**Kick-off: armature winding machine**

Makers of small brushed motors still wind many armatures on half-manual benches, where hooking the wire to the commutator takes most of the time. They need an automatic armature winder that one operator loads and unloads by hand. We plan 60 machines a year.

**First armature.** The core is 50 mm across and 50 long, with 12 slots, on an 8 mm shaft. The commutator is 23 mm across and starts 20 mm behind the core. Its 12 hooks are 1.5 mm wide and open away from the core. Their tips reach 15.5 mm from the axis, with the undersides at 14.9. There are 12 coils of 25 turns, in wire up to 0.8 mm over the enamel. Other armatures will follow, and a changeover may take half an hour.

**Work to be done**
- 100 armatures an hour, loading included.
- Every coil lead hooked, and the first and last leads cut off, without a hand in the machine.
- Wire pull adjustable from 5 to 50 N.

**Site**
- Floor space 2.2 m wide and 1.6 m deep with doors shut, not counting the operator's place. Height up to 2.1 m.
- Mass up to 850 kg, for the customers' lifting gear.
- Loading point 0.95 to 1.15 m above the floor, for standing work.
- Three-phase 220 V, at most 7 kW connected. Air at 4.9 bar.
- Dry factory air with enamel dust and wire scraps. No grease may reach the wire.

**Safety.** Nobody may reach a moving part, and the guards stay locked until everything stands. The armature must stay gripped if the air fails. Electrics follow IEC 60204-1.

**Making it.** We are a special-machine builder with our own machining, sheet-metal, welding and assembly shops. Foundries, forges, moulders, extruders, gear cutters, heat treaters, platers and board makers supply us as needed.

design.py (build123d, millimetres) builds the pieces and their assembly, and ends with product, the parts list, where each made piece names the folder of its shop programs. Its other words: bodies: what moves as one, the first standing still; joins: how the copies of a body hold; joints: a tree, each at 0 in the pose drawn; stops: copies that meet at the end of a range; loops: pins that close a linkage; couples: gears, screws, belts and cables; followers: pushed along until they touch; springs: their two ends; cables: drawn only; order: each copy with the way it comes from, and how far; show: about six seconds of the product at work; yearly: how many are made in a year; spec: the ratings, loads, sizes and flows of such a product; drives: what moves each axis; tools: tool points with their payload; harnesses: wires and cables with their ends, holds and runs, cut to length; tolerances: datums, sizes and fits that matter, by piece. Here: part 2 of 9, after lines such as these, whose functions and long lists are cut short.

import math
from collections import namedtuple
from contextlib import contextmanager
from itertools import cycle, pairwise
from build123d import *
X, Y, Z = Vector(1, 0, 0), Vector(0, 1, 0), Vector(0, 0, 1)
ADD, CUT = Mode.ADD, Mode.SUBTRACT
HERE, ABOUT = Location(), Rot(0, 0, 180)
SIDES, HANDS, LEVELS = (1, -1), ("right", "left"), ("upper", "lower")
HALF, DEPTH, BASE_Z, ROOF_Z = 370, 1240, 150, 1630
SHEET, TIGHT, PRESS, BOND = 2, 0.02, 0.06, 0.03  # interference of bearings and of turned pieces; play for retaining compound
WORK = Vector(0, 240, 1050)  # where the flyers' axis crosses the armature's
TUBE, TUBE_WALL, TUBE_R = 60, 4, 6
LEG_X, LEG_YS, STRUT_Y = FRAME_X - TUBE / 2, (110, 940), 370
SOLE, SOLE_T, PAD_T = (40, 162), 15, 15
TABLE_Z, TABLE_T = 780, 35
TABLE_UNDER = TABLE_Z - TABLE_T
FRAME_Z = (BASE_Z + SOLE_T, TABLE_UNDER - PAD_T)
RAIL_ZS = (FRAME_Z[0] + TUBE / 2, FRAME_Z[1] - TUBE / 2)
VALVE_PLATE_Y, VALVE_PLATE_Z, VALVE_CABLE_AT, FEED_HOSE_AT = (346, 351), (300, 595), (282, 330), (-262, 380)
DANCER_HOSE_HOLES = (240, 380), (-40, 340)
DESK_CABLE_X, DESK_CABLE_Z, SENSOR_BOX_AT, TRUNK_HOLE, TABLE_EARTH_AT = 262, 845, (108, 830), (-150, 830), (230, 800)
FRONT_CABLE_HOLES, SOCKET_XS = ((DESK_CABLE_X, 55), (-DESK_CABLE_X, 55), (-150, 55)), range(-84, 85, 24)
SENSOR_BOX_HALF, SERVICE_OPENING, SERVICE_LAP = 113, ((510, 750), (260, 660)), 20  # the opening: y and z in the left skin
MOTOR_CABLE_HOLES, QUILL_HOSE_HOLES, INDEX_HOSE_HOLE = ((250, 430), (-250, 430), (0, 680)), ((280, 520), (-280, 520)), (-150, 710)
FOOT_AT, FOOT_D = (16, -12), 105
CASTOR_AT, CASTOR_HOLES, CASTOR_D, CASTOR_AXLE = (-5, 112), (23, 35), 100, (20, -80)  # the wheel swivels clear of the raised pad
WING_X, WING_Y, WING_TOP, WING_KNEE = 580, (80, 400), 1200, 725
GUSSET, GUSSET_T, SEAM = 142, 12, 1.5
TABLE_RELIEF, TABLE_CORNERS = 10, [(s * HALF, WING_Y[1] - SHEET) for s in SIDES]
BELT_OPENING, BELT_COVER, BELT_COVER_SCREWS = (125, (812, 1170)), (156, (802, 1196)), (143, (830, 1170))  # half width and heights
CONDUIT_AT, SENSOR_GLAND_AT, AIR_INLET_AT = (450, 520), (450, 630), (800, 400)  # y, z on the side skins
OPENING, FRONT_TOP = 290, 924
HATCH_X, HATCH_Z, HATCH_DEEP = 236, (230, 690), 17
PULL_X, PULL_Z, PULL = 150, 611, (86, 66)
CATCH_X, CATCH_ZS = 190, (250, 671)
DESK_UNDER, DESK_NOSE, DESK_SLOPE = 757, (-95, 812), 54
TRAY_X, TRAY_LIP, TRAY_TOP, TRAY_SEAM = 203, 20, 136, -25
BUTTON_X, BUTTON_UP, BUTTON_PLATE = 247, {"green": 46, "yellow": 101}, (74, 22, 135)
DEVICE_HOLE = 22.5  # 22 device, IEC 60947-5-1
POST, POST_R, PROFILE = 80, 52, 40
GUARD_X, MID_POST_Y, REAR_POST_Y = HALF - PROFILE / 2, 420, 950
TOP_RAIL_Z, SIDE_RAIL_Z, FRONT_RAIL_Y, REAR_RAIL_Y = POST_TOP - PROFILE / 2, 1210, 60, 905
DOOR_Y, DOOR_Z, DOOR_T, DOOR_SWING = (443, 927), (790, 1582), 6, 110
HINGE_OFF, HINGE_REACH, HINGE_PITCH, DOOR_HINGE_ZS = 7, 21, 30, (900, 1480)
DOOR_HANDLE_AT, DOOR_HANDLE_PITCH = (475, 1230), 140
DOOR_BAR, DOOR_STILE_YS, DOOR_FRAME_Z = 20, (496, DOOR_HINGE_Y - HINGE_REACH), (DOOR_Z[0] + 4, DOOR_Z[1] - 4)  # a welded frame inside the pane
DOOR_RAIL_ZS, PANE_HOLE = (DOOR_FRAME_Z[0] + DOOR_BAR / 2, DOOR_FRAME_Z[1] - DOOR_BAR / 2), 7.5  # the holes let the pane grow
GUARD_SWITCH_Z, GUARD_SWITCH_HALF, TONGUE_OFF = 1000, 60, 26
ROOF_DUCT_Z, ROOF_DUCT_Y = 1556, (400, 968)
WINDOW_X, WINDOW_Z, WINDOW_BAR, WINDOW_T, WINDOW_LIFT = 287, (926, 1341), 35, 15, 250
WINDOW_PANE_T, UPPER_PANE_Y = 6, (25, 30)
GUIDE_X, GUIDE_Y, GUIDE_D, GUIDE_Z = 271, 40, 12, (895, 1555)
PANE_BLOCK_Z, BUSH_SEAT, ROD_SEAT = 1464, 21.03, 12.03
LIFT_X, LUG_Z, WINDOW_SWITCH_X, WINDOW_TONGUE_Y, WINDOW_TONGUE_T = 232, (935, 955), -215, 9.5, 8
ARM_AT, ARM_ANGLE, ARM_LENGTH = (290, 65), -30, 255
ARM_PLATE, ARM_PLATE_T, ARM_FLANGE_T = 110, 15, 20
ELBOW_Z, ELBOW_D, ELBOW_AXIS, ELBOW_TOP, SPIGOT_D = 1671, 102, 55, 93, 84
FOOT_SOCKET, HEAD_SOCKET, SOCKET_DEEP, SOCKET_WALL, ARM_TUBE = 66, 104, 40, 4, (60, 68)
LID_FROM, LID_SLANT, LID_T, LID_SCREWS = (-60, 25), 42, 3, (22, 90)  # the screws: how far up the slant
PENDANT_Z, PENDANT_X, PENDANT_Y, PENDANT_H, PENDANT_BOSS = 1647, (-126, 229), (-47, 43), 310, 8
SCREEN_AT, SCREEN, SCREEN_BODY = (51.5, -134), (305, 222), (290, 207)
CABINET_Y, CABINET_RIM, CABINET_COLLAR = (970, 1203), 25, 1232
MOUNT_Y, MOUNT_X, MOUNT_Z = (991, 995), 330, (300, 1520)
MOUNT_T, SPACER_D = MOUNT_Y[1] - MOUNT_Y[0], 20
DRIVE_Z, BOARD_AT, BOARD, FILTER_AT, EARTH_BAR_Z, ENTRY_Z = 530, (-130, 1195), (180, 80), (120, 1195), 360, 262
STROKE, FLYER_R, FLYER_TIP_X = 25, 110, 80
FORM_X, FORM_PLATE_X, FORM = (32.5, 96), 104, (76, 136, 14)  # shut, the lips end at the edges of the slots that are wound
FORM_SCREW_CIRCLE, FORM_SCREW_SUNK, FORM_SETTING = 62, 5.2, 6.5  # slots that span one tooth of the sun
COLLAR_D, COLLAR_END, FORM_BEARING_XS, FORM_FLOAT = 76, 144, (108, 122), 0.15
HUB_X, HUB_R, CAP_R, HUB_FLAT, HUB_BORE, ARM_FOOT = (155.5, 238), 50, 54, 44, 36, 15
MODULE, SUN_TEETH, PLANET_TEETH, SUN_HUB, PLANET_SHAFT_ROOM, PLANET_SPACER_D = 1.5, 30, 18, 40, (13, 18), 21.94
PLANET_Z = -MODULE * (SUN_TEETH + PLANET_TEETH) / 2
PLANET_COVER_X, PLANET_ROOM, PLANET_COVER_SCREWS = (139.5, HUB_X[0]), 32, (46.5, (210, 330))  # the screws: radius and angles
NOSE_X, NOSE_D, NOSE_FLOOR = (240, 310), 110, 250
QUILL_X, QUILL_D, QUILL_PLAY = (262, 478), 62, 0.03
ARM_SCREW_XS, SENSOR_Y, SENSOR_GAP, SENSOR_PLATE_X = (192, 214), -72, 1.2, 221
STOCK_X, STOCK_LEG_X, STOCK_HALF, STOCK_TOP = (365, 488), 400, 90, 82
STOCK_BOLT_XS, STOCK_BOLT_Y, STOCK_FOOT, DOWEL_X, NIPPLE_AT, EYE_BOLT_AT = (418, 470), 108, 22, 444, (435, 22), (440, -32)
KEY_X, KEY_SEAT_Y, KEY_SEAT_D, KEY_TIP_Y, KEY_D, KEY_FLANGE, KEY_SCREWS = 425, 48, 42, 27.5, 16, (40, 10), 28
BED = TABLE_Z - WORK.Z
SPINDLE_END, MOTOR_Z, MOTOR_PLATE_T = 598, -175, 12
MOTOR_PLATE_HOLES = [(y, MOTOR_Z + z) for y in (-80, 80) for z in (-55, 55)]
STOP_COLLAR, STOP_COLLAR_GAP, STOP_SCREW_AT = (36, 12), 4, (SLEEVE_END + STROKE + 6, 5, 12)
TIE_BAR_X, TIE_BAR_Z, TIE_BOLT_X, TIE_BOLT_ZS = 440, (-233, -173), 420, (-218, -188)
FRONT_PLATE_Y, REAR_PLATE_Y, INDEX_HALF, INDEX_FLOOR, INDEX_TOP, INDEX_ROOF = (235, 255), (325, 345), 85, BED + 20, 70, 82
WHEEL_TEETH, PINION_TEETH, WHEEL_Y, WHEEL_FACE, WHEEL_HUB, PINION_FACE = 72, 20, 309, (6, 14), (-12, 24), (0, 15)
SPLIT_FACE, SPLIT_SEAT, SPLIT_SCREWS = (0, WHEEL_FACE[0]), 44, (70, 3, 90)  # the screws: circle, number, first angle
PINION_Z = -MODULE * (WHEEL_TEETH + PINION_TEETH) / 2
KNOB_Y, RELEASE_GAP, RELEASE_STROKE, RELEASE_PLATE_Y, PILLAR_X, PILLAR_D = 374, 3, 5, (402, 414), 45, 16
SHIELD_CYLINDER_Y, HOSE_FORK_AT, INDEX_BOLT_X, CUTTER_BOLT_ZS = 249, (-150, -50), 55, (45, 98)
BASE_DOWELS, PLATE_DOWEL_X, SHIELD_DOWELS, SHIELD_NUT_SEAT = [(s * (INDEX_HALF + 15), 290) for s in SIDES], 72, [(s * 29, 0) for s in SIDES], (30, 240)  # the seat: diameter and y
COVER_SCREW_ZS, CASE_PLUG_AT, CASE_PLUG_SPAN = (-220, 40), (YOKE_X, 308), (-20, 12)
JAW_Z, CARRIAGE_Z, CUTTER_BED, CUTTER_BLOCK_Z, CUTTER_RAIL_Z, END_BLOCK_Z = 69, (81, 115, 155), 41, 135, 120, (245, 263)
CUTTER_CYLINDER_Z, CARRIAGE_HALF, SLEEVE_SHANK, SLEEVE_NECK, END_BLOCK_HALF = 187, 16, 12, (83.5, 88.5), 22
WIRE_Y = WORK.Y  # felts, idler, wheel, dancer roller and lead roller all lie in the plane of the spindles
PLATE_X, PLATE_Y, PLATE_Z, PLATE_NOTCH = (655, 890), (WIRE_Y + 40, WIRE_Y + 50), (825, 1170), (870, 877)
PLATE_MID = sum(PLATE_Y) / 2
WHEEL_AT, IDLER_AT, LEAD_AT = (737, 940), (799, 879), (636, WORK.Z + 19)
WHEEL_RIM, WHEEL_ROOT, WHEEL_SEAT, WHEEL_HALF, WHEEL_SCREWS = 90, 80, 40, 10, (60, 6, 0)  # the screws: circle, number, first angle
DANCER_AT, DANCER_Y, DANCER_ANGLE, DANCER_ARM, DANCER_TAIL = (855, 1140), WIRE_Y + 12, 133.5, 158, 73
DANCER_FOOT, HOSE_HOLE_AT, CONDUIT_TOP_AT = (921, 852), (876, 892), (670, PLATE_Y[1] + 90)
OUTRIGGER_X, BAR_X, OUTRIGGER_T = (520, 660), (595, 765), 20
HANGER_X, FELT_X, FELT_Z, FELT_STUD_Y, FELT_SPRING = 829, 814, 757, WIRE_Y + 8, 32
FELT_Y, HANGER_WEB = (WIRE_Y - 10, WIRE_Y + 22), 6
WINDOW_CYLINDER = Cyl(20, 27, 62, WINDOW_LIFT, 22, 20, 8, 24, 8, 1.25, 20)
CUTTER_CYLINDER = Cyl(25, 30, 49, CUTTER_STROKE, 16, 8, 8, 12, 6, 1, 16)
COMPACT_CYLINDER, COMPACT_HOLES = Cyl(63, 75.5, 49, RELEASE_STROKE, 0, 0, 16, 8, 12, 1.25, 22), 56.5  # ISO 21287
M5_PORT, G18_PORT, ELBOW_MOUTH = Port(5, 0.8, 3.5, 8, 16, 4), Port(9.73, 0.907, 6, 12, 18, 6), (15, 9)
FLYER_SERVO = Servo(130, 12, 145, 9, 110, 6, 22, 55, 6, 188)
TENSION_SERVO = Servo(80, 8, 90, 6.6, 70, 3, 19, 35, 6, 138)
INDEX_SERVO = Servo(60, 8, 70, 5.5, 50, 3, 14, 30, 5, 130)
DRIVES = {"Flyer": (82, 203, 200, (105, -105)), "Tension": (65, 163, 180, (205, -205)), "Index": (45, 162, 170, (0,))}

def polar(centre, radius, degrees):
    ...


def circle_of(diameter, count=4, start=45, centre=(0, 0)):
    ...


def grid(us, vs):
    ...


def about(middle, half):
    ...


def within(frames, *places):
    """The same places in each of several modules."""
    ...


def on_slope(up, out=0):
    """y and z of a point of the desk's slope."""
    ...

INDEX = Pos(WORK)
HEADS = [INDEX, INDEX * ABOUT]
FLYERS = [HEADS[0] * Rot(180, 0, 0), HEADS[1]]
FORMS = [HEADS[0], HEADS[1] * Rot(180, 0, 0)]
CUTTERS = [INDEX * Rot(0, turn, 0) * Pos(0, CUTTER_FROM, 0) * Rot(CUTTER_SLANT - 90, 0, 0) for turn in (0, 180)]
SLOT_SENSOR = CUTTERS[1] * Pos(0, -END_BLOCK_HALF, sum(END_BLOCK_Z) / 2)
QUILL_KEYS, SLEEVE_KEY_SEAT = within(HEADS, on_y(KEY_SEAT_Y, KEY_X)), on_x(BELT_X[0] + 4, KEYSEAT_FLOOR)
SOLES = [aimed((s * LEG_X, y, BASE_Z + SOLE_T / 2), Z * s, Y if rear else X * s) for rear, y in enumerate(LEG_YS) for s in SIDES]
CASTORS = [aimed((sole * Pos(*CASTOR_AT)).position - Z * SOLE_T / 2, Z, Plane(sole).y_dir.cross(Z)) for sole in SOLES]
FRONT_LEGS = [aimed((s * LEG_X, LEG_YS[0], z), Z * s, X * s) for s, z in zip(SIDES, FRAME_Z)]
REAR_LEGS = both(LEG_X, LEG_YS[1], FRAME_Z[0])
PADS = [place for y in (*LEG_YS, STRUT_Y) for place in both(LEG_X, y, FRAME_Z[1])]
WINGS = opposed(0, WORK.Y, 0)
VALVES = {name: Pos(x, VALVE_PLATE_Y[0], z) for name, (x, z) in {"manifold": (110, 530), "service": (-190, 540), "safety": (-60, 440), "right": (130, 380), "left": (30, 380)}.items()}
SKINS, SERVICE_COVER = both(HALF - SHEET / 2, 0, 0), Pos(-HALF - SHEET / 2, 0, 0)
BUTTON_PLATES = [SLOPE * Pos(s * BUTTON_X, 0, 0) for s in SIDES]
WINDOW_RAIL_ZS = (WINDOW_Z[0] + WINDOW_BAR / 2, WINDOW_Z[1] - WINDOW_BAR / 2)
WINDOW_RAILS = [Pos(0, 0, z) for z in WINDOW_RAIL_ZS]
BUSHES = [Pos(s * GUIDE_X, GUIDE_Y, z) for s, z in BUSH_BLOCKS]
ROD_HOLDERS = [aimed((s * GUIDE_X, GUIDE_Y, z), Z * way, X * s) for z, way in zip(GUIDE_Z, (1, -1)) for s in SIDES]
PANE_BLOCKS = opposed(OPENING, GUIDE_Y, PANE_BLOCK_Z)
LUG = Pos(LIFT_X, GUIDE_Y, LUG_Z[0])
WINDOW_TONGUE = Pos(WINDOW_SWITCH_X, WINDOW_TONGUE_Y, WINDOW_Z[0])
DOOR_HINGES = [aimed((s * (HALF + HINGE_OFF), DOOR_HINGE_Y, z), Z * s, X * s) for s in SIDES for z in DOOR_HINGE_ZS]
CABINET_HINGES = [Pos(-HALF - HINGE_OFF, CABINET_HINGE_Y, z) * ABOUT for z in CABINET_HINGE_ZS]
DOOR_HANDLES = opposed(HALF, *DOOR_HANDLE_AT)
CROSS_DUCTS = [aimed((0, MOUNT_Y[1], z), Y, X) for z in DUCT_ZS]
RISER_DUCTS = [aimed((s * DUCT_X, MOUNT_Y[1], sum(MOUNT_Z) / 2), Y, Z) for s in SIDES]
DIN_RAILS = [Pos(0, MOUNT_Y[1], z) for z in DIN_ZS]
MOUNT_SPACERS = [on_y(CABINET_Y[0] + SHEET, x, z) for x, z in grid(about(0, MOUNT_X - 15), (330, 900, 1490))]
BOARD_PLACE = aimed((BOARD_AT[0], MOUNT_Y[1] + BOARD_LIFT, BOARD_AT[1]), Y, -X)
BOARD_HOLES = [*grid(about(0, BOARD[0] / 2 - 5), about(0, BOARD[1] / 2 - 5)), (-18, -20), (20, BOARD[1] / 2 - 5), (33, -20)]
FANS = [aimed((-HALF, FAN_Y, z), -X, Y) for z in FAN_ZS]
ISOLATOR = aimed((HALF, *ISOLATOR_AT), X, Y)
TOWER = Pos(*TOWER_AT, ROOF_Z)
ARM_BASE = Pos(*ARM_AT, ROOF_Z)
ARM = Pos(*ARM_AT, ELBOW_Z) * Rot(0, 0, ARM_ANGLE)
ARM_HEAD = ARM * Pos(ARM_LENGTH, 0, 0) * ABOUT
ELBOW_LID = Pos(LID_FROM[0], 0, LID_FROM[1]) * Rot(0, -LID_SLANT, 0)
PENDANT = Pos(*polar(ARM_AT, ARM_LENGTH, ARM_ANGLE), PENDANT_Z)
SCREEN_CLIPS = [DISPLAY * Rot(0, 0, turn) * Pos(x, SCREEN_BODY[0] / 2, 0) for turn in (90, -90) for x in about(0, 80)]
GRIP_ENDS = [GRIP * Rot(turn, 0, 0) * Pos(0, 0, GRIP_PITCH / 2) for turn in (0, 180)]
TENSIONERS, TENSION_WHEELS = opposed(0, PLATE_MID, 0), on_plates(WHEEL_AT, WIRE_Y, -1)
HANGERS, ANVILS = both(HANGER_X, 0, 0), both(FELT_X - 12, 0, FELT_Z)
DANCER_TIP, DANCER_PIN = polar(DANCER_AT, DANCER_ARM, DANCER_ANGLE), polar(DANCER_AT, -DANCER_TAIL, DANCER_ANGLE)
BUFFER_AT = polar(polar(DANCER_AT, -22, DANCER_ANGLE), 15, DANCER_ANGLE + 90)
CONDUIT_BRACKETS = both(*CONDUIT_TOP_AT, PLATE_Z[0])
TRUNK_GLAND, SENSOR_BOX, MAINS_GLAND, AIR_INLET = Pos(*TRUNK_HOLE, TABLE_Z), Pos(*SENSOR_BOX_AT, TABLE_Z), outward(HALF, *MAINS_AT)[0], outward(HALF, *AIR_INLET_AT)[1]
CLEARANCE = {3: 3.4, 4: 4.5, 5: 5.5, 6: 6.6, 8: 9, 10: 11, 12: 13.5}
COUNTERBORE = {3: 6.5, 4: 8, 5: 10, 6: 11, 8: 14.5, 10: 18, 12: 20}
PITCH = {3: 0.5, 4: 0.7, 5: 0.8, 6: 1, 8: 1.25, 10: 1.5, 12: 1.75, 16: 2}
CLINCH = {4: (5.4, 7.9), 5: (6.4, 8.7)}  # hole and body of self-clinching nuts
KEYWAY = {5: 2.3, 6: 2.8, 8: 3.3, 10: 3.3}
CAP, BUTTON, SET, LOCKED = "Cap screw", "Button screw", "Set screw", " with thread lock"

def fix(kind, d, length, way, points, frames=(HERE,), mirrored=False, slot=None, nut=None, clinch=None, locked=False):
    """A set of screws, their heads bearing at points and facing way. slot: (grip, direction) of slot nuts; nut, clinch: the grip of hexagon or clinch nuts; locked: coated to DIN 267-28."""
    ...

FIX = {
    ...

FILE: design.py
    "rear rail": fix(CAP, 8, 45, X, [(GUARD_X + 7, REAR_RAIL_Y, TOP_RAIL_Z)], mirrored=True),
    "roof": fix(BUTTON, 6, 12, Z, [(GUARD_X, y, ROOF_Z) for y in (200, 520, 840)], mirrored=True, slot=(SHEET, Y)),
    "roof ducts": fix(BUTTON, 6, 12, -X, [(HALF - PROFILE - 2, y, ROOF_DUCT_Z) for y in (MID_POST_Y, REAR_POST_Y)], mirrored=True, slot=(2, Z)),
    "hinges on posts": fix(BUTTON, 6, 16, X, [(HALF + 5, REAR_POST_Y, z) for at in DOOR_HINGE_ZS for z in about(at, HINGE_PITCH / 2)], mirrored=True, slot=(5, Z)),
    "hinges on doors": fix(BUTTON, 6, 25, X, [(-2, -HINGE_REACH, z) for z in about(0, HINGE_PITCH / 2)], DOOR_HINGES),
    "door panes": fix(BUTTON, 6, 16, X, [(HALF, y, z) for y, z in grid(DOOR_STILE_YS, [sum(DOOR_Z) / 2]) + grid(DOOR_STILE_YS[:1], about(sum(DOOR_Z) / 2, 350)) + grid([sum(DOOR_STILE_YS) / 2], DOOR_RAIL_ZS)], mirrored=True),
    "door handles": fix(BUTTON, 6, 16, -X, [(-DOOR_T, 0, z) for z in about(0, DOOR_HANDLE_PITCH / 2)], DOOR_HANDLES),
    "guard switches": fix(CAP, 6, 20, Y, [(GUARD_X, MID_POST_Y + 30, z) for z in about(GUARD_SWITCH_Z, 30)], mirrored=True, slot=(10, Z)),
    "guard tongues": fix(BUTTON, 4, 12, X, [(HALF, MID_POST_Y + PROFILE / 2 + TONGUE_OFF, z) for z in about(GUARD_SWITCH_Z, 30)], mirrored=True),
    "tower": fix(BUTTON, 4, 12, Z, [(x, y, 6) for x, y in circle_of(72, 3, 90)], [TOWER], clinch=6 + SHEET),
    # window
    "window corners": fix(CAP, 5, 40, X, [(WINDOW_X - 7, WINDOW_T / 2, z) for at in WINDOW_RAIL_ZS for z in about(at, 10)], mirrored=True),
    "window pane": fix(BUTTON, 4, 12, Y, [(x, WINDOW_T + WINDOW_PANE_T, 0) for x in (-190, 0, 190)], WINDOW_RAILS),
    "bush blocks": fix(CAP, 5, 20, -Y, [(0, 5.5 - GUIDE_Y, z) for z in about(0, 14)], BUSHES),
    "window lug": fix(CAP, 5, 45, Y, [(x, 11, 8.5) for x in (-22, -11)], [LUG]),
    "push rod": fix(CAP, 6, 30, Z, [(0, 0, 20)], [LUG], locked=True),
    "rod holders": fix(CAP, 6, 45, -X, [(-15, 0, -9)], ROD_HOLDERS),
    "pane blocks": fix(CAP, 6, 16, -X, [(-5.5, 0, z) for z in about(0, 14)], PANE_BLOCKS),
    "upper pane": fix(BUTTON, 4, 12, -Y, [(OPENING - 7, UPPER_PANE_Y[0], z) for z in (PANE_BLOCK_Z, GUIDE_Z[1] - 5)], mirrored=True),
    "window switch": fix(CAP, 4, 16, Z, [(x, GUIDE_Y - y, TABLE_Z + 8) for x, y in grid(about(WINDOW_SWITCH_X, 22), (8, 28))]),
    "window tongue": fix(CAP, 4, 12, -Z, [(x, 0, 4 - WINDOW_TONGUE_T) for x in about(0, 18)], [WINDOW_TONGUE], locked=True),
    # pendant
    "arm plate": fix(CAP, 8, 25, Z, [(OPENING + 20, y, ROOF_Z + 6) for y in (20, 60)]),
    "arm plate on rail": fix(CAP, 8, 16, Z, [(245, FRONT_RAIL_Y, ROOF_Z + 4)], slot=(4 + SHEET, X)),
    "arm foot": fix(CAP, 8, 20, Z, [(x, y, ARM_PLATE_T + 11) for x, y in circle_of(124)], [ARM_BASE]),
    "arm tube": fix(BUTTON, 6, 16, -Z, [(x, y, ELBOW_AXIS - ARM_TUBE[1] / 2 - SOCKET_WALL) for x, y in grid((FOOT_SOCKET - 8, ARM_LENGTH - HEAD_SOCKET + 20), about(0, 8))], [ARM], locked=True),
    "elbow lids": fix(BUTTON, 4, 8, Z, [(up, 0, LID_T) for up in LID_SCREWS], within([ARM, ARM_HEAD], ELBOW_LID)),
    "arm clamp": fix(CAP, 6, 16, X, [(SPIGOT_D / 2 + 16, 0, 7)], [ARM * Rot(0, 0, -20)]),
    "pendant": fix(CAP, 6, 20, -Z, [(x, y, -SHEET) for x, y in circle_of(87)], [PENDANT]),
    "pendant grip": fix(BUTTON, 6, 12, -X, [(-SHEET, 0, 0)], GRIP_ENDS),
    "screen clips": fix(SET, 4, 20, -Z, [(0, 5, -SHEET - 20)], SCREEN_CLIPS),
    "pendant cover": fix(BUTTON, 4, 8, Y, [(x, PENDANT_Y[1], z) for x, z in grid((SCREEN_AT[0], *about(SCREEN_AT[0], 155)), (-12, 12 - PENDANT_H))], [PENDANT], clinch=2 * SHEET),
    # cabinet
    "cabinet on legs": fix(BUTTON, 8, 12, Y, [(LEG_X, CABINET_Y[0] + SHEET, z) for z in (270, 620)], mirrored=True),
    "cabinet on posts": fix(BUTTON, 8, 12, Y, [(GUARD_X, CABINET_Y[0] + SHEET, z) for z in (960, 1250, 1510)], mirrored=True, slot=(SHEET, Z)),
    "hinges on cabinet": fix(BUTTON, 6, 16, X, [(-2, HINGE_REACH, z) for z in about(0, HINGE_PITCH / 2)], CABINET_HINGES),
    "hinges on cabinet door": fix(BUTTON, 6, 16, X, [(-2, -HINGE_REACH, z) for z in about(0, HINGE_PITCH / 2)], CABINET_HINGES, nut=5 + SHEET),
    "mounting plate": fix(BUTTON, 8, 16, Z, [(0, 0, 23)], MOUNT_SPACERS),
    "din rails": fix(BUTTON, 4, 8, Y, [(x, 1, 0) for x in (-240, -60, 240)], DIN_RAILS),
    "cross ducts": fix(BUTTON, 4, 8, Z, [(x, 0, 2) for x in about(0, 200)], CROSS_DUCTS),
    "riser ducts": fix(BUTTON, 4, 8, Z, [(x, 0, 2) for x in (-550, 0, 550)], RISER_DUCTS),
    "drives": fix(CAP, 5, 12, Y, [(x, MOUNT_Y[1] + 5, z) for _, h, _, xs in DRIVES.values() for x in xs for z in about(DRIVE_Z, h / 2 + 7)], clinch=5 + MOUNT_T),
    "mains filter": fix(CAP, 5, 12, Y, [(x, MOUNT_Y[1] + 5, FILTER_AT[1]) for x in about(FILTER_AT[0], 87)], clinch=5 + MOUNT_T),
    "earth bar": fix(CAP, 5, 12, Y, [(x, MOUNT_Y[1] + 5, EARTH_BAR_Z) for x in about(0, 107)], clinch=5 + MOUNT_T),
    "board": fix(CAP, 3, 6, Z, [(x, y, 1.6) for x, y in BOARD_HOLES], [BOARD_PLACE]),
    "fans": fix(BUTTON, 4, 12, Z, [(x, y, 8) for x, y in grid(about(0, 69), about(0, 69))], FANS, clinch=8 + SHEET),
    "isolator": fix(BUTTON, 4, 16, Z, [(x, y, 6) for x, y in grid(about(0, 24), about(0, 24))], [ISOLATOR]),
    # flyer heads
    "headstocks": fix(CAP, 12, 40, Z, [(x, y, BED + STOCK_FOOT) for x, y in grid(STOCK_BOLT_XS, about(0, STOCK_BOLT_Y))], HEADS),
    "tie bars": fix(CAP, 10, 35, Y, [(x, STOCK_HALF + 20, z) for x, z in grid(about(0, TIE_BOLT_X), TIE_BOLT_ZS)], HEADS),
    "drive housings": fix(CAP, 6, 45, X, [(STOCK_X[1] + 30, y, z) for y, z in circle_of(82)], HEADS),
    "motor plates": fix(CAP, 8, 25, X, [(STOCK_X[1] + MOTOR_PLATE_T, y, z) for y, z in MOTOR_PLATE_HOLES], HEADS),
    "flyer motors": fix(CAP, 8, 25, -X, [(STOCK_X[1] - FLYER_SERVO.plate, y, z) for y, z in circle_of(FLYER_SERVO.circle, centre=(0, MOTOR_Z))], HEADS),
    "quill keys": fix(CAP, 5, 20, Z, [(x, 0, KEY_FLANGE[1]) for x in about(0, KEY_SCREWS / 2)], QUILL_KEYS, locked=True),
    "motor pulleys": fix(SET, 6, 8, Z, [(510, 0, MOTOR_Z + 21.5)], HEADS, locked=True),
    "stop collars": fix(CAP, 4, 12, Y, [STOP_SCREW_AT], HEADS, locked=True),
    "quill noses": fix(SET, 6, 20, -Z, [(NOSE_X[1] - 15, 0, TIGHT - QUILL_D / 2 - 20)], HEADS, locked=True),
    "sensor brackets": fix(BUTTON, 4, 12, X, [(NOSE_X[1] + 3, y, z) for y, z in ((-46, 0), (-40, 25))], HEADS, locked=True),
    "flyer caps": fix(CAP, 6, 45, -Z, [(x, y, -30) for x, y in grid((170, 224), about(0, 27))], FLYERS, locked=True),
    "planet spacers": fix(SET, 6, 6, -Z, [(sum(HUB_X) / 2, 0, PLANET_Z - PLANET_SPACER_D / 2 - 6)], FLYERS, locked=True),
    "planet covers": fix(CAP, 5, 12, -X, [(HUB_X[0] - 3.5, *polar((0, 0), PLANET_COVER_SCREWS[0], a)) for a in PLANET_COVER_SCREWS[1]], FLYERS, locked=True),
    "flyer arms": fix(CAP, 6, 25, Z, [(x, 0, HUB_FLAT + ARM_FOOT) for x in ARM_SCREW_XS], FLYERS, locked=True),
    "tip rollers": fix(BUTTON, 4, 20, Y, [(FLYER_TIP_X, 10, FLYER_R)], FLYERS, locked=True),
    "spindle noses": fix(BUTTON, 8, 16, -X, [(FORM_BEARING_XS[0] - 3, 0, 0)], FLYERS, locked=True),
    "form plates": fix(CAP, 5, 12, -X, [(FORM_X[1] + FORM_SCREW_SUNK, y, z) for y, z in circle_of(FORM_SCREW_CIRCLE)], FORMS, locked=True),
    "forms": fix(CAP, 6, 20, X, [(FORM_PLATE_X, 0, z) for z in about(0, 50)], FORMS, locked=True),
    "lead guides": fix(BUTTON, 4, 8, Y, [(FORM_PLATE_X - 4, FORM[0] / 2 + 3, z) for z in about(0, 10)], FORMS, locked=True),
    # indexing head
    "index base": fix(CAP, 10, 35, Z, [(x, y, INDEX_FLOOR) for x, y in grid(about(0, INDEX_HALF + 15), (245, 335))], [INDEX]),
    "index plates": fix(CAP, 8, 25, -Z, [(x, sum(y) / 2, BED + 9) for x, y in grid(about(0, INDEX_BOLT_X), (FRONT_PLATE_Y, REAR_PLATE_Y))], [INDEX]),
    "index top on rear": fix(CAP, 6, 20, Z, [(x, sum(REAR_PLATE_Y) / 2, INDEX_ROOF) for x in about(0, INDEX_BOLT_X)], [INDEX]),
    "index top on front": fix(CAP, 6, 30, -Y, [(x, FRONT_PLATE_Y[0], (INDEX_TOP + INDEX_ROOF) / 2) for x in about(0, INDEX_BOLT_X)], [INDEX]),
    "index motor": fix(CAP, 5, 20, Y, [(x, REAR_PLATE_Y[1] + INDEX_SERVO.plate, z) for x, z in circle_of(INDEX_SERVO.circle, centre=(0, PINION_Z))], [INDEX]),
    "index pinion": fix(SET, 4, 4, Z, [(0, WHEEL_Y + 22, PINION_Z + 13)], [INDEX], locked=True),
    "backlash wheel": fix(CAP, 5, 12, -Y, [(x, WHEEL_Y, z) for x, z in circle_of(*SPLIT_SCREWS)], [INDEX], locked=True),
    "hose bracket": fix(BUTTON, 6, 12, Y, [(10 - INDEX_HALF, REAR_PLATE_Y[1] + SHEET, z) for z in about(HOSE_FORK_AT[1], 17)], [INDEX]),
    "gear covers": fix(BUTTON, 4, 8, X, [(INDEX_HALF + SHEET, sum(y) / 2, z) for y, z in grid((FRONT_PLATE_Y, REAR_PLATE_Y), COVER_SCREW_ZS)], [INDEX], mirrored=True),
    "inner shield": fix(CAP, 4, 16, -Y, [(x, FRONT_PLATE_Y[0] - 8, z) for x, z in grid(about(0, 27), about(0, 14))], [INDEX]),
    "pillars": fix(CAP, 8, 80, Y, [(x, RELEASE_PLATE_Y[1], 0) for x in about(0, PILLAR_X)], [INDEX]),
    "release cylinder": fix(CAP, 6, 65, Y, [(x, RELEASE_PLATE_Y[1] + COMPACT_CYLINDER.base + RELEASE_STROKE, z) for x, z in grid(*[about(0, COMPACT_HOLES / 2)] * 2)], [INDEX]),
    "cutter brackets": fix(CAP, 6, 30, Y, [(0, FRONT_PLATE_Y[1], s * z) for s, z in grid(SIDES, CUTTER_BOLT_ZS)], [INDEX], locked=True),
    "cutter rails": fix(CAP, 3, 10, -Y, [(0, CUTTER_BED - 3.5, CUTTER_RAIL_Z + 25 * k) for k in (-1, 0, 1)], CUTTERS),
    "carriages": fix(CAP, 3, 8, -Y, [(x, CUTTER_BED - 17.7, z) for x, z in grid(about(0, 10), about(CUTTER_BLOCK_Z, 7.5))], CUTTERS, locked=True),
    "cutter sleeves": fix(SET, 4, 10, X, [((SLEEVE_SHANK - 1) / 2 + 10, 0, sum(SLEEVE_NECK) / 2)], CUTTERS, locked=True),
    "end blocks": fix(CAP, 5, 20, -Y, [(0, CUTTER_BED - 10, END_BLOCK_Z[0] - z) for z in (8, 21)], CUTTERS),
    "cutter cylinders": fix(SET, 6, 6, -Y, [(0, -CUTTER_CYLINDER.outside / 2 - 6, sum(END_BLOCK_Z) / 2)], CUTTERS, locked=True),
    "slot sensor": fix(CAP, 4, 12, -Y, [(x, -5, 0) for x in about(0, 16)], [SLOT_SENSOR], locked=True),
    # tensioners
    "outriggers": fix(CAP, 10, 35, Z, [(x, 0, TABLE_Z + OUTRIGGER_T) for x in (535, 562)], TENSIONERS),
    "tensioner bars": fix(CAP, 10, 45, Z, [(x, 0, PLATE_Z[0]) for x in (612, 640)], TENSIONERS),
    "tensioner plates": fix(CAP, 6, 30, -Z, [(x, 0, PLATE_Z[0] - 18) for x in (675, 712, 750)], TENSIONERS),
    "tension motors": fix(CAP, 6, 16, Y, [(x, PLATE_Y[1] + TENSION_SERVO.plate, z) for x, z in circle_of(TENSION_SERVO.circle, centre=WHEEL_AT)], mirrored=True),
    "tension hubs": fix(SET, 6, 16, Z, [(WHEEL_AT[0], WIRE_Y + 27, WHEEL_AT[1] + 28)], mirrored=True, locked=True),
    "tension wheels": fix(CAP, 4, 25, -Y, [(x, WIRE_Y - WHEEL_HALF + 4, z) for x, z in circle_of(*WHEEL_SCREWS, WHEEL_AT)], mirrored=True, locked=True),
    "hub caps": fix(BUTTON, 4, 12, -Y, [(x, WIRE_Y - 15, z) for x, z in circle_of(32, centre=WHEEL_AT)], mirrored=True, locked=True),
    "idlers": fix(CAP, 6, 55, -Y, [(IDLER_AT[0], WIRE_Y - 5.5, IDLER_AT[1])], mirrored=True),
    "lead brackets": fix(CAP, 6, 16, -Y, [(PLATE_X[0] + 14, PLATE_Y[0] - 8, z) for z in (1072, 1040)], mirrored=True),
    "lead rollers": fix(CAP, 8, 45, -Y, [(LEAD_AT[0], WIRE_Y - 7, LEAD_AT[1])], mirrored=True),
    "dancer rollers": fix(CAP, 6, 20, -Y, [(DANCER_TIP[0], WIRE_Y - 5.5, DANCER_TIP[1])], mirrored=True, locked=True),
    "dancer arms": fix(SET, 6, 6, -Y, [(DANCER_AT[0], DANCER_Y - 11, DANCER_AT[1])], mirrored=True, locked=True),
    "buffers": fix(CAP, 8, 45, -Y, [(BUFFER_AT[0], PLATE_Y[0] - 36, BUFFER_AT[1])], mirrored=True),
    "foot brackets": fix(CAP, 5, 20, X, [(PLATE_NOTCH[0] + 8, PLATE_MID, z) for z in (838, 864)], mirrored=True),
    "clevises": fix(CAP, 8, 25, -X, [(PLATE_NOTCH[0], DANCER_Y, DANCER_FOOT[1])], mirrored=True),
    "hangers": fix(CAP, 5, 30, -Z, [(x, PLATE_MID, PLATE_Z[0] - 18) for x in about(HANGER_X, 18)], mirrored=True),
    "conduit brackets": fix(BUTTON, 4, 8, Z, [(x, PLATE_MID + 16 - CONDUIT_TOP_AT[1], SHEET) for x in about(0, 12)], CONDUIT_BRACKETS),
    "anvils": fix(CAP, 4, 16, Y, [(0, FELT_Y[1] + HANGER_WEB, z) for z in about(0, 8)], ANVILS),
    "wire sensors": fix(CAP, 4, 20, -Z, [(0, WIRE_Y, -25)], ANVILS),
}


# ---------------------------------------------------------------- features
WAYS = {"x": X, "y": Y, "z": Z}


def across(axis, at):
    """The sketch plane square to an axis: (y, z) for x, (x, z) for y, (x, y) for z."""
    return {"x": Plane.YZ.offset(at), "y": Plane.XZ.offset(-at), "z": Plane.XY.offset(at)}[axis]


def outline(plane, corners):
    """A sketch of corners (u, v), or (u, v, radius) where they are rounded."""
    points = [c[:2] for c in corners]
    clockwise = sum(a[0] * b[1] - a[1] * b[0] for a, b in zip(points, points[1:] + points[:1])) < 0
    with BuildSketch(plane, mode=Mode.PRIVATE) as sketch:
        Polygon(*(points[::-1] if clockwise else points), align=None)
        for u, v, radius in (c for c in corners if len(c) == 3 and c[2]):
            fillet(sketch.vertices().sort_by_distance((u, v, 0))[0], radius)
    return sketch.sketch


def oblong(us, vs, radius=0):
    return [(us[0], vs[0], radius), (us[1], vs[0], radius), (us[1], vs[1], radius), (us[0], vs[1], radius)]


def bevelled(width, height, corner, centre=(0, 0)):
    """A rectangle with its corners cut off."""
    u, v = width / 2, height / 2
    half = [(u - corner, -v), (u, corner - v), (u, v - corner), (u - corner, v)]
    return [(centre[0] + s * a, centre[1] + s * b) for s in SIDES for a, b in half]


def symmetric(half):
    """An outline from its right half."""
    return [*half, *[(-c[0], *c[1:]) for c in half[::-1]]]


def prism(axis, span, corners, mode=ADD):
    extrude(outline(across(axis, min(span)), corners), abs(span[1] - span[0]), dir=WAYS[axis], mode=mode)


def block(xs, ys, zs, mode=ADD):
    with Locations((sum(xs) / 2, sum(ys) / 2, sum(zs) / 2)):
        Box(*(abs(b - a) for a, b in (xs, ys, zs)), mode=mode)


def boss(axis, span, diameter, *centres, mode=ADD):
    with Locations(*[across(axis, sum(span) / 2).location * Pos(*c) for c in centres or [(0, 0)]]):
        Cylinder(diameter / 2, abs(span[1] - span[0]), mode=mode)


def bore(axis, span, diameter, *centres):
    boss(axis, span, diameter, *centres, mode=CUT)


def stepped(start, *steps, hole=0):
    """The turned profile of steps (diameter, end) that follow each other from start."""
    ends = [start, *(end for _, end in steps)]
    return [(hole, start), *[(d, at) for (d, end), begin in zip(steps, ends) for at in (begin, end)], (hole, ends[-1])]


def turned(axis, profile, edge=0.0, mode=ADD):
    """Revolves corners (diameter, place along the axis, and a radius if rounded); edge breaks the square outside corners."""
    points = [Vector(c[1], c[0] / 2) for c in profile]
    hand = math.copysign(1, sum(a.cross(b).Z for a, b in zip(points, points[1:] + points[:1])))
    corners = []
    for c, before, p, after in zip(profile, points[-1:] + points, points, points[1:] + points[:1]):
        a, b = p - before, after - p
        if edge and len(c) == 2 and p.Y and hand * a.normalized().cross(b.normalized()).Z > 0.99 and min(a.length, b.length) > 2.4 * edge:
            corners += [tuple(q)[:2] for q in (p - a.normalized() * edge, p + b.normalized() * edge)]
        else:
            corners.append((p.X, p.Y, *c[2:]))
    plane = {"x": Plane.XY, "y": Plane.YZ, "z": Plane.ZX}[axis]
    revolve(outline(plane, corners), Axis((0, 0, 0), WAYS[axis]), mode=mode)


def sector(radii, heights, angles, mode=ADD):
    revolve(outline(Plane.XZ.rotated((0, 0, angles[0])), oblong(radii, heights)), Axis.Z, angles[1] - angles[0], mode=mode)


def folded(path, t=SHEET):
    """The section of sheet that lies to the left of path, bent at an inside radius of one thickness."""
    points = [Vector(*p) for p in path]
    ways = [(b - a).normalized() for a, b in zip(points, points[1:])]
    near, far = [], []
    for p, a, b in zip(points, ways[:1] + ways, ways + ways[-1:]):
        q, turn = p + Z.cross(a + b) * (t / (1 + a.dot(b))), a.cross(b).Z
        radii = (0, 0) if abs(turn) < 1e-9 else (2 * t, t) if turn > 0 else (t, 2 * t)
        near.append((p.X, p.Y, radii[0]))
        far.append((q.X, q.Y, radii[1]))
    return near + far[::-1]


def pan(half_width, half_height, deep):
    """A panel on y = 0 with four flanges toward +y and relieved corners."""
    inset = 2 * SHEET + 0.3
    for axis, half, other in (("z", half_width, half_height), ("x", half_height, half_width)):
        path = [(-half, deep), (-half, 0), (half, 0), (half, deep)]
        prism(axis, about(0, other - inset), folded(path if axis == "z" else [(v, u) for u, v in path[::-1]]))


def along_screws(name, at, diameter, span):
    with Locations(*[at.inverse() * seat * Pos(0, 0, sum(span) / 2) for seat in FIX[name].seats]):
        Cylinder(diameter / 2, span[1] - span[0], mode=CUT)


def clear(*names, at=HERE, sunk=0):
    """Clearance holes for sets of screws in the piece that stands at at; sunk: how far the counterbore reaches."""
    for name in names:
        along_screws(name, at, CLEARANCE[FIX[name].d], (-FIX[name].length, 0))
        if sunk:
            along_screws(name, at, COUNTERBORE[FIX[name].d], (0, sunk))


def tap(*names, at=HERE, past=0, before=0):
    """Tapped holes for sets of screws, a good three pitches deeper than they reach, or past them by so much."""
    for name in names:
        along_screws(name, at, FIX[name].d, (-FIX[name].length - (past or math.ceil(3.1 * PITCH[FIX[name].d])), before))


def clinch_holes(*names, at=HERE):
    for name in names:
        along_screws(name, at, CLINCH[FIX[name].d][0], (-FIX[name].length, 0))


def gear(teeth, span, gap_first=False):
    """Involute teeth of 20 degrees about z, with a tooth or a gap on x and 0.1 of backlash in the pair."""
    pitch = MODULE * teeth / 2
    base, tip, root = pitch * math.cos(math.radians(20)), pitch + MODULE, pitch - 1.25 * MODULE

    def involute(r):
        return math.tan(math.acos(base / r)) - math.acos(base / r)

    def flank(r, middle, side):
        return polar((0, 0), r, middle + side * math.degrees(math.pi / 2 / teeth - 0.025 / pitch + involute(pitch) - involute(max(r, base))))

    low, step = max(base, root), 360 / teeth
    with BuildSketch(Plane.XY.offset(span[0]), mode=Mode.PRIVATE) as sketch:
        with BuildLine():
            for middle in (step * (k + gap_first / 2) for k in range(teeth)):
                for side in SIDES:
                    Spline(*[flank(low + (tip - low) * share, middle, side) for share in (0, 0.15, 0.5, 1)])
                    if root < base:
                        Line(flank(root, middle, side), flank(base, middle, side))
                RadiusArc(flank(tip, middle, 1), flank(tip, middle, -1), tip)
                RadiusArc(flank(root, middle + step, -1), flank(root, middle, 1), root)
        make_face()
    extrude(sketch.sketch, span[1] - span[0], dir=Z)


def splines(span, minor, major, width):
    """The sketch of a straight-sided spline about x."""
    with BuildSketch(across("x", span[0]), mode=Mode.PRIVATE) as sketch:
        with PolarLocations(0, 3, angular_range=180):
            Rectangle(2 * major, width)
        Circle(major / 2, mode=Mode.INTERSECT)
        Circle(minor / 2)
    return sketch.sketch


def hexagon(flats):
    return circle_of(flats / math.cos(math.pi / 6), 6, 0)


def keyed_bore(span, diameter, key):
    """A bore about z with a keyway on +x, to ISO 773."""
    bore("z", span, diameter)
    block((0, diameter / 2 + KEYWAY[key]), about(0, key / 2), span, CUT)


# ---------------------------------------------------------------- base frame
def square_tube(length):
    prism("z", (0, length), oblong(about(0, TUBE / 2), about(0, TUBE / 2), TUBE_R))
    prism("z", (0, length), oblong(about(0, TUBE / 2 - TUBE_WALL), about(0, TUBE / 2 - TUBE_WALL), TUBE_R - TUBE_WALL), CUT)


def vented_tube(length):
    with BuildPart() as part:
        square_tube(length)
        bore("x", (0, TUBE), 5, (0, length / 2))  # lets the air out while it is welded
    return part.part


def make_front_leg():
    with BuildPart() as part:
        square_tube(FRAME_Z[1] - FRAME_Z[0])
        clear("front posts", at=FRONT_LEGS[0], sunk=TUBE)
    return part.part


def make_rear_leg():
    with BuildPart() as part:
        square_tube(FRAME_Z[1] - FRAME_Z[0])
        along_screws("cabinet on legs", REAR_LEGS[0], SPACER_D, (-2 * TUBE_WALL, 0))  # for the threaded bushes
        chamfer(part.edges().filter_by(GeomType.CIRCLE).group_by(Axis.Y)[-1], 2)  # their welds are dressed flush
    return part.part


def make_long_rail():
    return vented_tube(LEG_YS[1] - LEG_YS[0] - TUBE)


def make_cross_rail():
    return vented_tube(2 * LEG_X - TUBE)


def make_strut():
    return vented_tube(RAIL_ZS[1] - RAIL_ZS[0] - TUBE)


def make_sole_plate():
    with BuildPart() as part:
        prism("z", about(0, SOLE_T / 2), oblong((-SOLE[0], TUBE / 2), (-TUBE / 2, SOLE[1]), 5))
        bore("z", about(0, SOLE_T), 16, FOOT_AT)  # M16 for the foot
        tap("castors", at=SOLES[0], past=10)
    return part.part


def make_table_pad():
    with BuildPart() as part:
        prism("z", (0, PAD_T), oblong(about(0, TUBE / 2), about(0, TUBE / 2), TUBE_R))
        tap("table", at=PADS[0], past=10)
    return part.part


def make_wing_arm():
    with BuildPart() as part:
        block((0, 190), about(0, 20), (0, TABLE_UNDER - WING_KNEE))
    return part.part


def make_wing_gusset():
    """The front one lies flush in the side housing."""
    with BuildPart() as part:
        prism("y", about(0, GUSSET_T / 2), [(0, 0), (GUSSET, 0, 1), (0, -GUSSET, 1)])
    return part.part


def make_floor_pan():
    (front, rear), wide, long = LEG_YS, SOLE[0] + 2, SOLE[1] + 2
    with BuildPart() as part:
        prism("z", (-SHEET, 0), symmetric([(LEG_X - wide, front - 10), (LEG_X - wide, front + long), (LEG_X, front + long), (LEG_X, rear - wide), (LEG_X - long, rear - wide), (LEG_X - long, rear + 10)]))
    return part.part


def make_valve_plate():
    with BuildPart() as part:
        block(about(0, LEG_X - TUBE / 2), VALVE_PLATE_Y, VALVE_PLATE_Z)
        tap("manifold", "service unit", "safety valve", "regulators")
        bore("y", VALVE_PLATE_Y, 50, *DANCER_HOSE_HOLES, FEED_HOSE_AT)
        bore("y", VALVE_PLATE_Y, 20, VALVE_CABLE_AT)
    return part.part


def make_right_skin():
    top, notch = TABLE_UNDER - 1, WING_KNEE - GUSSET
    with BuildPart() as part:
        prism("x", about(0, SHEET / 2), [(POST, BASE_Z), (CABINET_Y[0], BASE_Z), (CABINET_Y[0], top), (WING_Y[1] - SHEET, top), (WING_Y[1] - SHEET, notch), (POST, notch)])
        bore("x", about(0, SHEET), 25.5, CONDUIT_AT)
        bore("x", about(0, SHEET), 12.5, SENSOR_GLAND_AT)
    return part.part

def make_left_skin():
    with BuildPart() as part:
        add(make_right_skin())
        bore("x", about(0, SHEET), 20.5, AIR_INLET_AT)
        prism("x", about(0, SHEET), oblong(*SERVICE_OPENING, 10), CUT)
        clinch_holes("service cover", at=SKINS[1])
    return part.part


def make_service_cover():
    """Opens the base behind the valve plate, where the cables and hoses go up through the table."""
    with BuildPart() as part:
        prism("x", about(0, SHEET / 2), oblong(*[(low - SERVICE_LAP, high + SERVICE_LAP) for low, high in SERVICE_OPENING], 8))
        clear("service cover", at=SERVICE_COVER)
    return part.part


def table_outline():
    front, back = WING_Y[0] + 3, WING_Y[1] - SHEET
    return symmetric([(OPENING - 10, 4, 5), (OPENING - 10, front, 8), (WING_X - SHEET, front, 5), (WING_X - SHEET, back, 5), (HALF, back), (HALF, CABINET_Y[0] - 1, 3)])


def make_table():
    through = (TABLE_UNDER, TABLE_Z)
    with BuildPart() as part:
        prism("z", through, table_outline())
        bore("z", through, TABLE_RELIEF, *TABLE_CORNERS)  # reliefs for the corners of the side housings
        clear("table", sunk=12)
        tap("headstocks", "index base", "post feet", "outriggers", "housing ends", "housing backs", "window switch", "sensor box", "table earth")
        bore("z", through, 8, *grid(about(0, DOWEL_X), about(WORK.Y, STOCK_BOLT_Y)))  # dowels of the headstocks
        bore("z", through, 8, *[(x, WORK.Y + y) for x, y in BASE_DOWELS])  # and of the indexing head
        bore("z", through, 25, *MOTOR_CABLE_HOLES)  # M25, M20, M32 and M12 x 1.5 for glands
        bore("z", through, 20, *QUILL_HOSE_HOLES, TRUNK_HOLE)
        bore("z", through, 32, INDEX_HOSE_HOLE)
        bore("z", through, 12, *FRONT_CABLE_HOLES)
        bore("z", through, 16, *grid(about(0, 200), (130, 880)))  # M16 for eye bolts
        bore("z", through, WINDOW_CYLINDER.nose, (LIFT_X, GUIDE_Y))  # M22 x 1.5
    return part.part


def make_foot_pad():
    with BuildPart() as part:
        turned("z", [(0, 0), (FOOT_D, 0, 3), (FOOT_D, 18, 8), (44, 34, 6), (0, 34)])
        bore("z", (14, 34), 16)
    return part.part


def make_foot_stud():
    with BuildPart() as part:
        turned("z", stepped(14, (16, 34), (26, 42), (16, 200)))
        prism("z", (42, 58), hexagon(24))
    return part.part


def make_castor_fork():
    with BuildPart() as part:
        prism("z", (-4, 0), oblong(about(0, CASTOR_HOLES[0] + 10), about(0, CASTOR_HOLES[1] + 10), 8))
        boss("z", (-20, -4), 58)
        prism("x", about(0, 22), [(-25, -20), (28, -20), (CASTOR_AXLE[0] + 14, CASTOR_AXLE[1] - 13, 10), (CASTOR_AXLE[0] - 12, CASTOR_AXLE[1] - 13, 10)])
        block(about(0, 18.5), (-40, 60), (-100, -24), CUT)
        boss("x", about(0, 29), 12, CASTOR_AXLE)
        clear("castors", at=CASTORS[0])
    return part.part


def make_castor_wheel():
    with BuildPart() as part:
        turned("x", [(12.1, -18), (CASTOR_D, -18, 5), (CASTOR_D, 18, 5), (12.1, 18)])
    return part.part


# ---------------------------------------------------------------- air set
def make_valve_manifold():
    with BuildPart() as part:
        block(about(0, 107), (-25, 0), about(0, 30))
        for k in range(-4, 5):
            block(about(20 * k, 9), (-52, -25), (-35, 60))
        clear("manifold", at=VALVES["manifold"])
    return part.part


def make_service_unit():
    """Dump valve, filter regulator with gauge, and pressure switch on one bracket."""
    with BuildPart() as part:
        block(about(0, 40), (-5, 0), (-20, 50))
        block(about(0, 75), (-58, -5), about(0, 22))
        boss("z", (-125, 75), 44, (0, -34))
        boss("z", (0, 50), 30, (-55, -34))
        boss("y", (-78, -58), 42)
        clear("service unit", at=VALVES["service"])
    return part.part


def make_safety_valve():
    """Two monitored spools in series: either of them shuts off and vents the manifold's guarded gallery."""
    with BuildPart() as part:
        block(about(0, 12), (-5, 0), about(0, 56))
        prism("z", about(0, 40), oblong(about(0, 24), (-60, -5), 4))
        clear("safety valve", at=VALVES["safety"])
    return part.part


def make_dancer_regulator():
    with BuildPart() as part:
        block(about(0, 41), (-5, 0), about(0, 12))
        prism("z", (-35, 55), oblong(about(0, 25), (-55, -5), 4))
        clear("regulators", at=VALVES["right"])
    return part.part


def gland(thread, flats, height, hole):
    with BuildPart() as part:
        turned("z", [(hole, -8), (thread, -8), (thread, 5.5), (flats, 5.5), (flats, height, (flats - hole) / 3), (hole, height)])
        prism("z", (0, 3.5), hexagon(flats))
        bore("z", (0, 3.5), hole)
    return part.part


def make_air_inlet():
    with BuildPart() as part:
        add(gland(20, 24, 16, 13.16))  # G1/4
        turned("z", stepped(-20, (16, -7), hole=5))
    return part.part


def make_air_fitting(port):
    with BuildPart() as part:
        turned("z", stepped(-port.depth, (port.thread, 0), (port.outside, port.length - 3), (port.hose + 2, port.length - 1.5), (port.outside, port.length), hole=port.hose / 2))
    return part.part


def make_air_elbow(port):
    reach, height = ELBOW_MOUTH
    with BuildPart() as part:
        turned("z", stepped(-port.depth, (port.thread, 0), (port.outside + 1, port.length)))
        boss("x", (0, reach), port.outside, (0, height))
        bore("z", (-port.depth, height + 2), port.hose / 2 + 0.5)
        bore("x", (0, reach), port.hose / 2, (0, height))
    return part.part


def make_grommet(inside, hole, wall):
    rim = hole + 2.2
    with BuildPart() as part:
        turned("z", stepped(-1.5, (rim, 0), (hole, wall), (rim, wall + 1.5), hole=inside))
    return part.part


def make_tie_mount():
    with BuildPart() as part:
        prism("z", (0, 1.5), oblong(about(0, 9.5), about(0, 9.5), 2))
        block(about(0, 4), about(0, 3), (1.5, 4.5))
        block(about(0, 2.2), about(0, 3), (1.5, 3.2), CUT)
    return part.part


def make_earth_stud():
    with BuildPart() as part:
        turned("z", stepped(0, (14, 2), (6, 12)), 0.4)
    return part.part


def make_sensor_box():
    """Eight M12 sockets to IEC 60947-5-2: pin 1 is +24 V, pin 3 is 0 V, and the signals are on 4 and 2."""
    with BuildPart() as part:
        prism("z", (0, 16), oblong(about(0, SENSOR_BOX_HALF), about(0, 16), 5))
        boss("z", (16, 26), 16, *grid(SOCKET_XS, [0]))
        block((-SENSOR_BOX_HALF - 20, 2 - SENSOR_BOX_HALF), about(0, 15), (0, 33))  # for the trunk plug
        clear("sensor box", at=SENSOR_BOX)
    return part.part


def hexagon_nut(thread, flats, height):
    with BuildPart() as part:
        prism("z", (0, height), hexagon(flats))
        bore("z", (0, height), thread)
    return part.part


# ---------------------------------------------------------------- front panel, desk and hatch
def make_front_panel():
    with BuildPart() as part:
        prism("z", (BASE_Z, FRONT_TOP), folded([(-OPENING, 32), (-OPENING, 0), (OPENING, 0), (OPENING, 32)]))
        block(about(0, OPENING), (28, 32), (GUIDE_Z[0] - 22, FRONT_TOP), CUT)
        prism("y", (0, SHEET), oblong(about(0, HATCH_X + 3), (HATCH_Z[0] - SHEET, HATCH_Z[1] + 1 + SHEET), 2), CUT)
        bore("y", (0, SHEET), 9, *grid(about(0, DESK_CABLE_X), [DESK_CABLE_Z]))  # the buttons' cables
        clear("front panel", "front panel top")
    return part.part


def desk_path():
    top = DESK_NOSE[0] + (FRONT_TOP - DESK_NOSE[1]) / math.tan(math.radians(DESK_SLOPE))
    return [(0, FRONT_TOP), (top, FRONT_TOP), DESK_NOSE, (DESK_NOSE[0], DESK_UNDER + 22), (DESK_NOSE[0] + 22, DESK_UNDER), (0, DESK_UNDER)]


def make_desk_shell():
    with BuildPart() as part:
        prism("x", about(0, OPENING - SHEET), folded(desk_path()))
        prism("x", about(0, TRAY_X), [on_slope(TRAY_LIP, 5), on_slope(TRAY_LIP, -25), on_slope(170, -25), on_slope(170, 5)], CUT)
        for plate in BUTTON_PLATES:
            extrude(outline(Plane(plate), oblong(about(0, 21), (28, 120), 5)), -SHEET, mode=CUT)
        clinch_holes("button plates")
    return part.part


def make_desk_cheek():
    path = desk_path()
    with BuildPart() as part:
        prism("x", about(0, SHEET / 2), [path[0], *[(*p, 2 * SHEET) for p in path[1:-1]], path[-1]])
    return part.part


def make_tray_cheek():
    low, high = on_slope(TRAY_LIP, -SHEET), on_slope(TRAY_TOP, -SHEET)
    with BuildPart() as part:
        prism("x", about(0, SHEET / 2), [low, (0, low[1]), (0, high[1]), high])
    return part.part


def make_tray_back():
    floor, top = (on_slope(up, -SHEET)[1] for up in (TRAY_LIP, TRAY_TOP))
    with BuildPart() as part:
        prism("x", about(0, TRAY_X), folded([(TRAY_SEAM, floor), (0, floor), (0, top)]))
    return part.part


def make_tray_floor():
    y, z = on_slope(TRAY_LIP, -SHEET)
    with BuildPart() as part:
        block(about(0, TRAY_X), (y, TRAY_SEAM), (z, z + SHEET))
    return part.part


def make_button_plate():
    with BuildPart() as part:
        prism("z", (0, SHEET), oblong(about(0, BUTTON_PLATE[0] / 2), BUTTON_PLATE[1:], 2))
        bore("z", (0, SHEET), DEVICE_HOLE, *grid([0], BUTTON_UP.values()))
        clear("button plates", at=BUTTON_PLATES[0])
    return part.part


def make_button_body():
    with BuildPart() as part:
        turned("z", stepped(-32, (22, 0), (30, 9)), 0.8)
        bore("z", (3, 9), 24)
    return part.part


def make_button_cap():
    with BuildPart() as part:
        turned("z", [(0, 3), (23.8, 3), (23.8, 13, 2), (0, 13)])
    return part.part


def make_stop_mushroom():
    with BuildPart() as part:
        turned("z", [(0, 3), (23.8, 3), (23.8, 20), (40, 20), (40, 31, 5), (0, 33)])
    return part.part


def ring(bore_d, outside, length, edge=0.0):
    with BuildPart() as part:
        turned("z", stepped(0, (outside, length), hole=bore_d), edge)
    return part.part


def make_legend_plate():
    with BuildPart() as part:
        prism("z", (0, 1), oblong(about(0, 20), (19, 32), 1.5))
    return part.part


def make_hatch():
    with BuildPart() as part:
        pan(HATCH_X, (HATCH_Z[1] - HATCH_Z[0]) / 2, HATCH_DEEP)
        for x in about(0, PULL_X):
            block(about(x, PULL[0] / 2 - 3.9), (0, SHEET), about(PULL_Z - sum(HATCH_Z) / 2, PULL[1] / 2 - 3.9), CUT)
    return part.part


def make_hatch_ledge():
    with BuildPart() as part:
        prism("x", about(0, CATCH_X + 15), folded([(0.5, -SHEET), (HATCH_DEEP + 2 * SHEET, -SHEET), (HATCH_DEEP + 2 * SHEET, 32)]))
        bore("y", (0, 30), CLEARANCE[4], *grid(about(0, CATCH_X), [CATCH_ZS[0] - HATCH_Z[0]]))
    return part.part


def make_hatch_magnet():
    with BuildPart() as part:
        boss("z", (0, HATCH_DEEP), 16)
        bore("z", (HATCH_DEEP - 8, HATCH_DEEP), 4)
    return part.part


def make_recessed_pull():
    half, high = PULL[0] / 2, PULL[1] / 2
    with BuildPart() as part:
        prism("y", (-2, 0), oblong(about(0, half), about(0, high), 2))
        block(about(0, half - 4), (0, 24), about(0, high - 4))
        prism("x", about(0, half - 5.5), [(-2, 4 - high), (22, 0), (22, high - 6), (2, high - 6), (2, 8), (-2, 8)], CUT)
        for s in SIDES:  # barbs behind the sheet
            prism("z", about(0, 12), [(s * (half - 4), SHEET), (s * (half - 3.3), SHEET), (s * (half - 4), 9)])
    return part.part


# ---------------------------------------------------------------- side housings
def wing_path():
    return [(HALF, WING_KNEE - (WING_X - HALF)), (WING_X, WING_KNEE, 2 * SHEET), (WING_X, WING_TOP, 2 * SHEET), (HALF, WING_TOP)]


def make_right_housing_wrap():
    (x, z), *rest = [c[:2] for c in wing_path()]
    with BuildPart() as part:
        prism("y", about(0, (WING_Y[1] - WING_Y[0]) / 2 - SHEET), folded([(x + SEAM, z + SEAM), *rest]))
        prism("x", about(WING_X, 5), oblong(about(0, BELT_OPENING[0]), BELT_OPENING[1], 10), CUT)
        clinch_holes("belt covers", at=WINGS[0])
        prism("x", about(WING_X, 5), oblong(about(PLATE_MID - WORK.Y, 26.5), (TABLE_Z - SEAM, TABLE_Z + OUTRIGGER_T + SEAM), 1), CUT)
        clear("housing ends", at=WINGS[0])
    return part.part
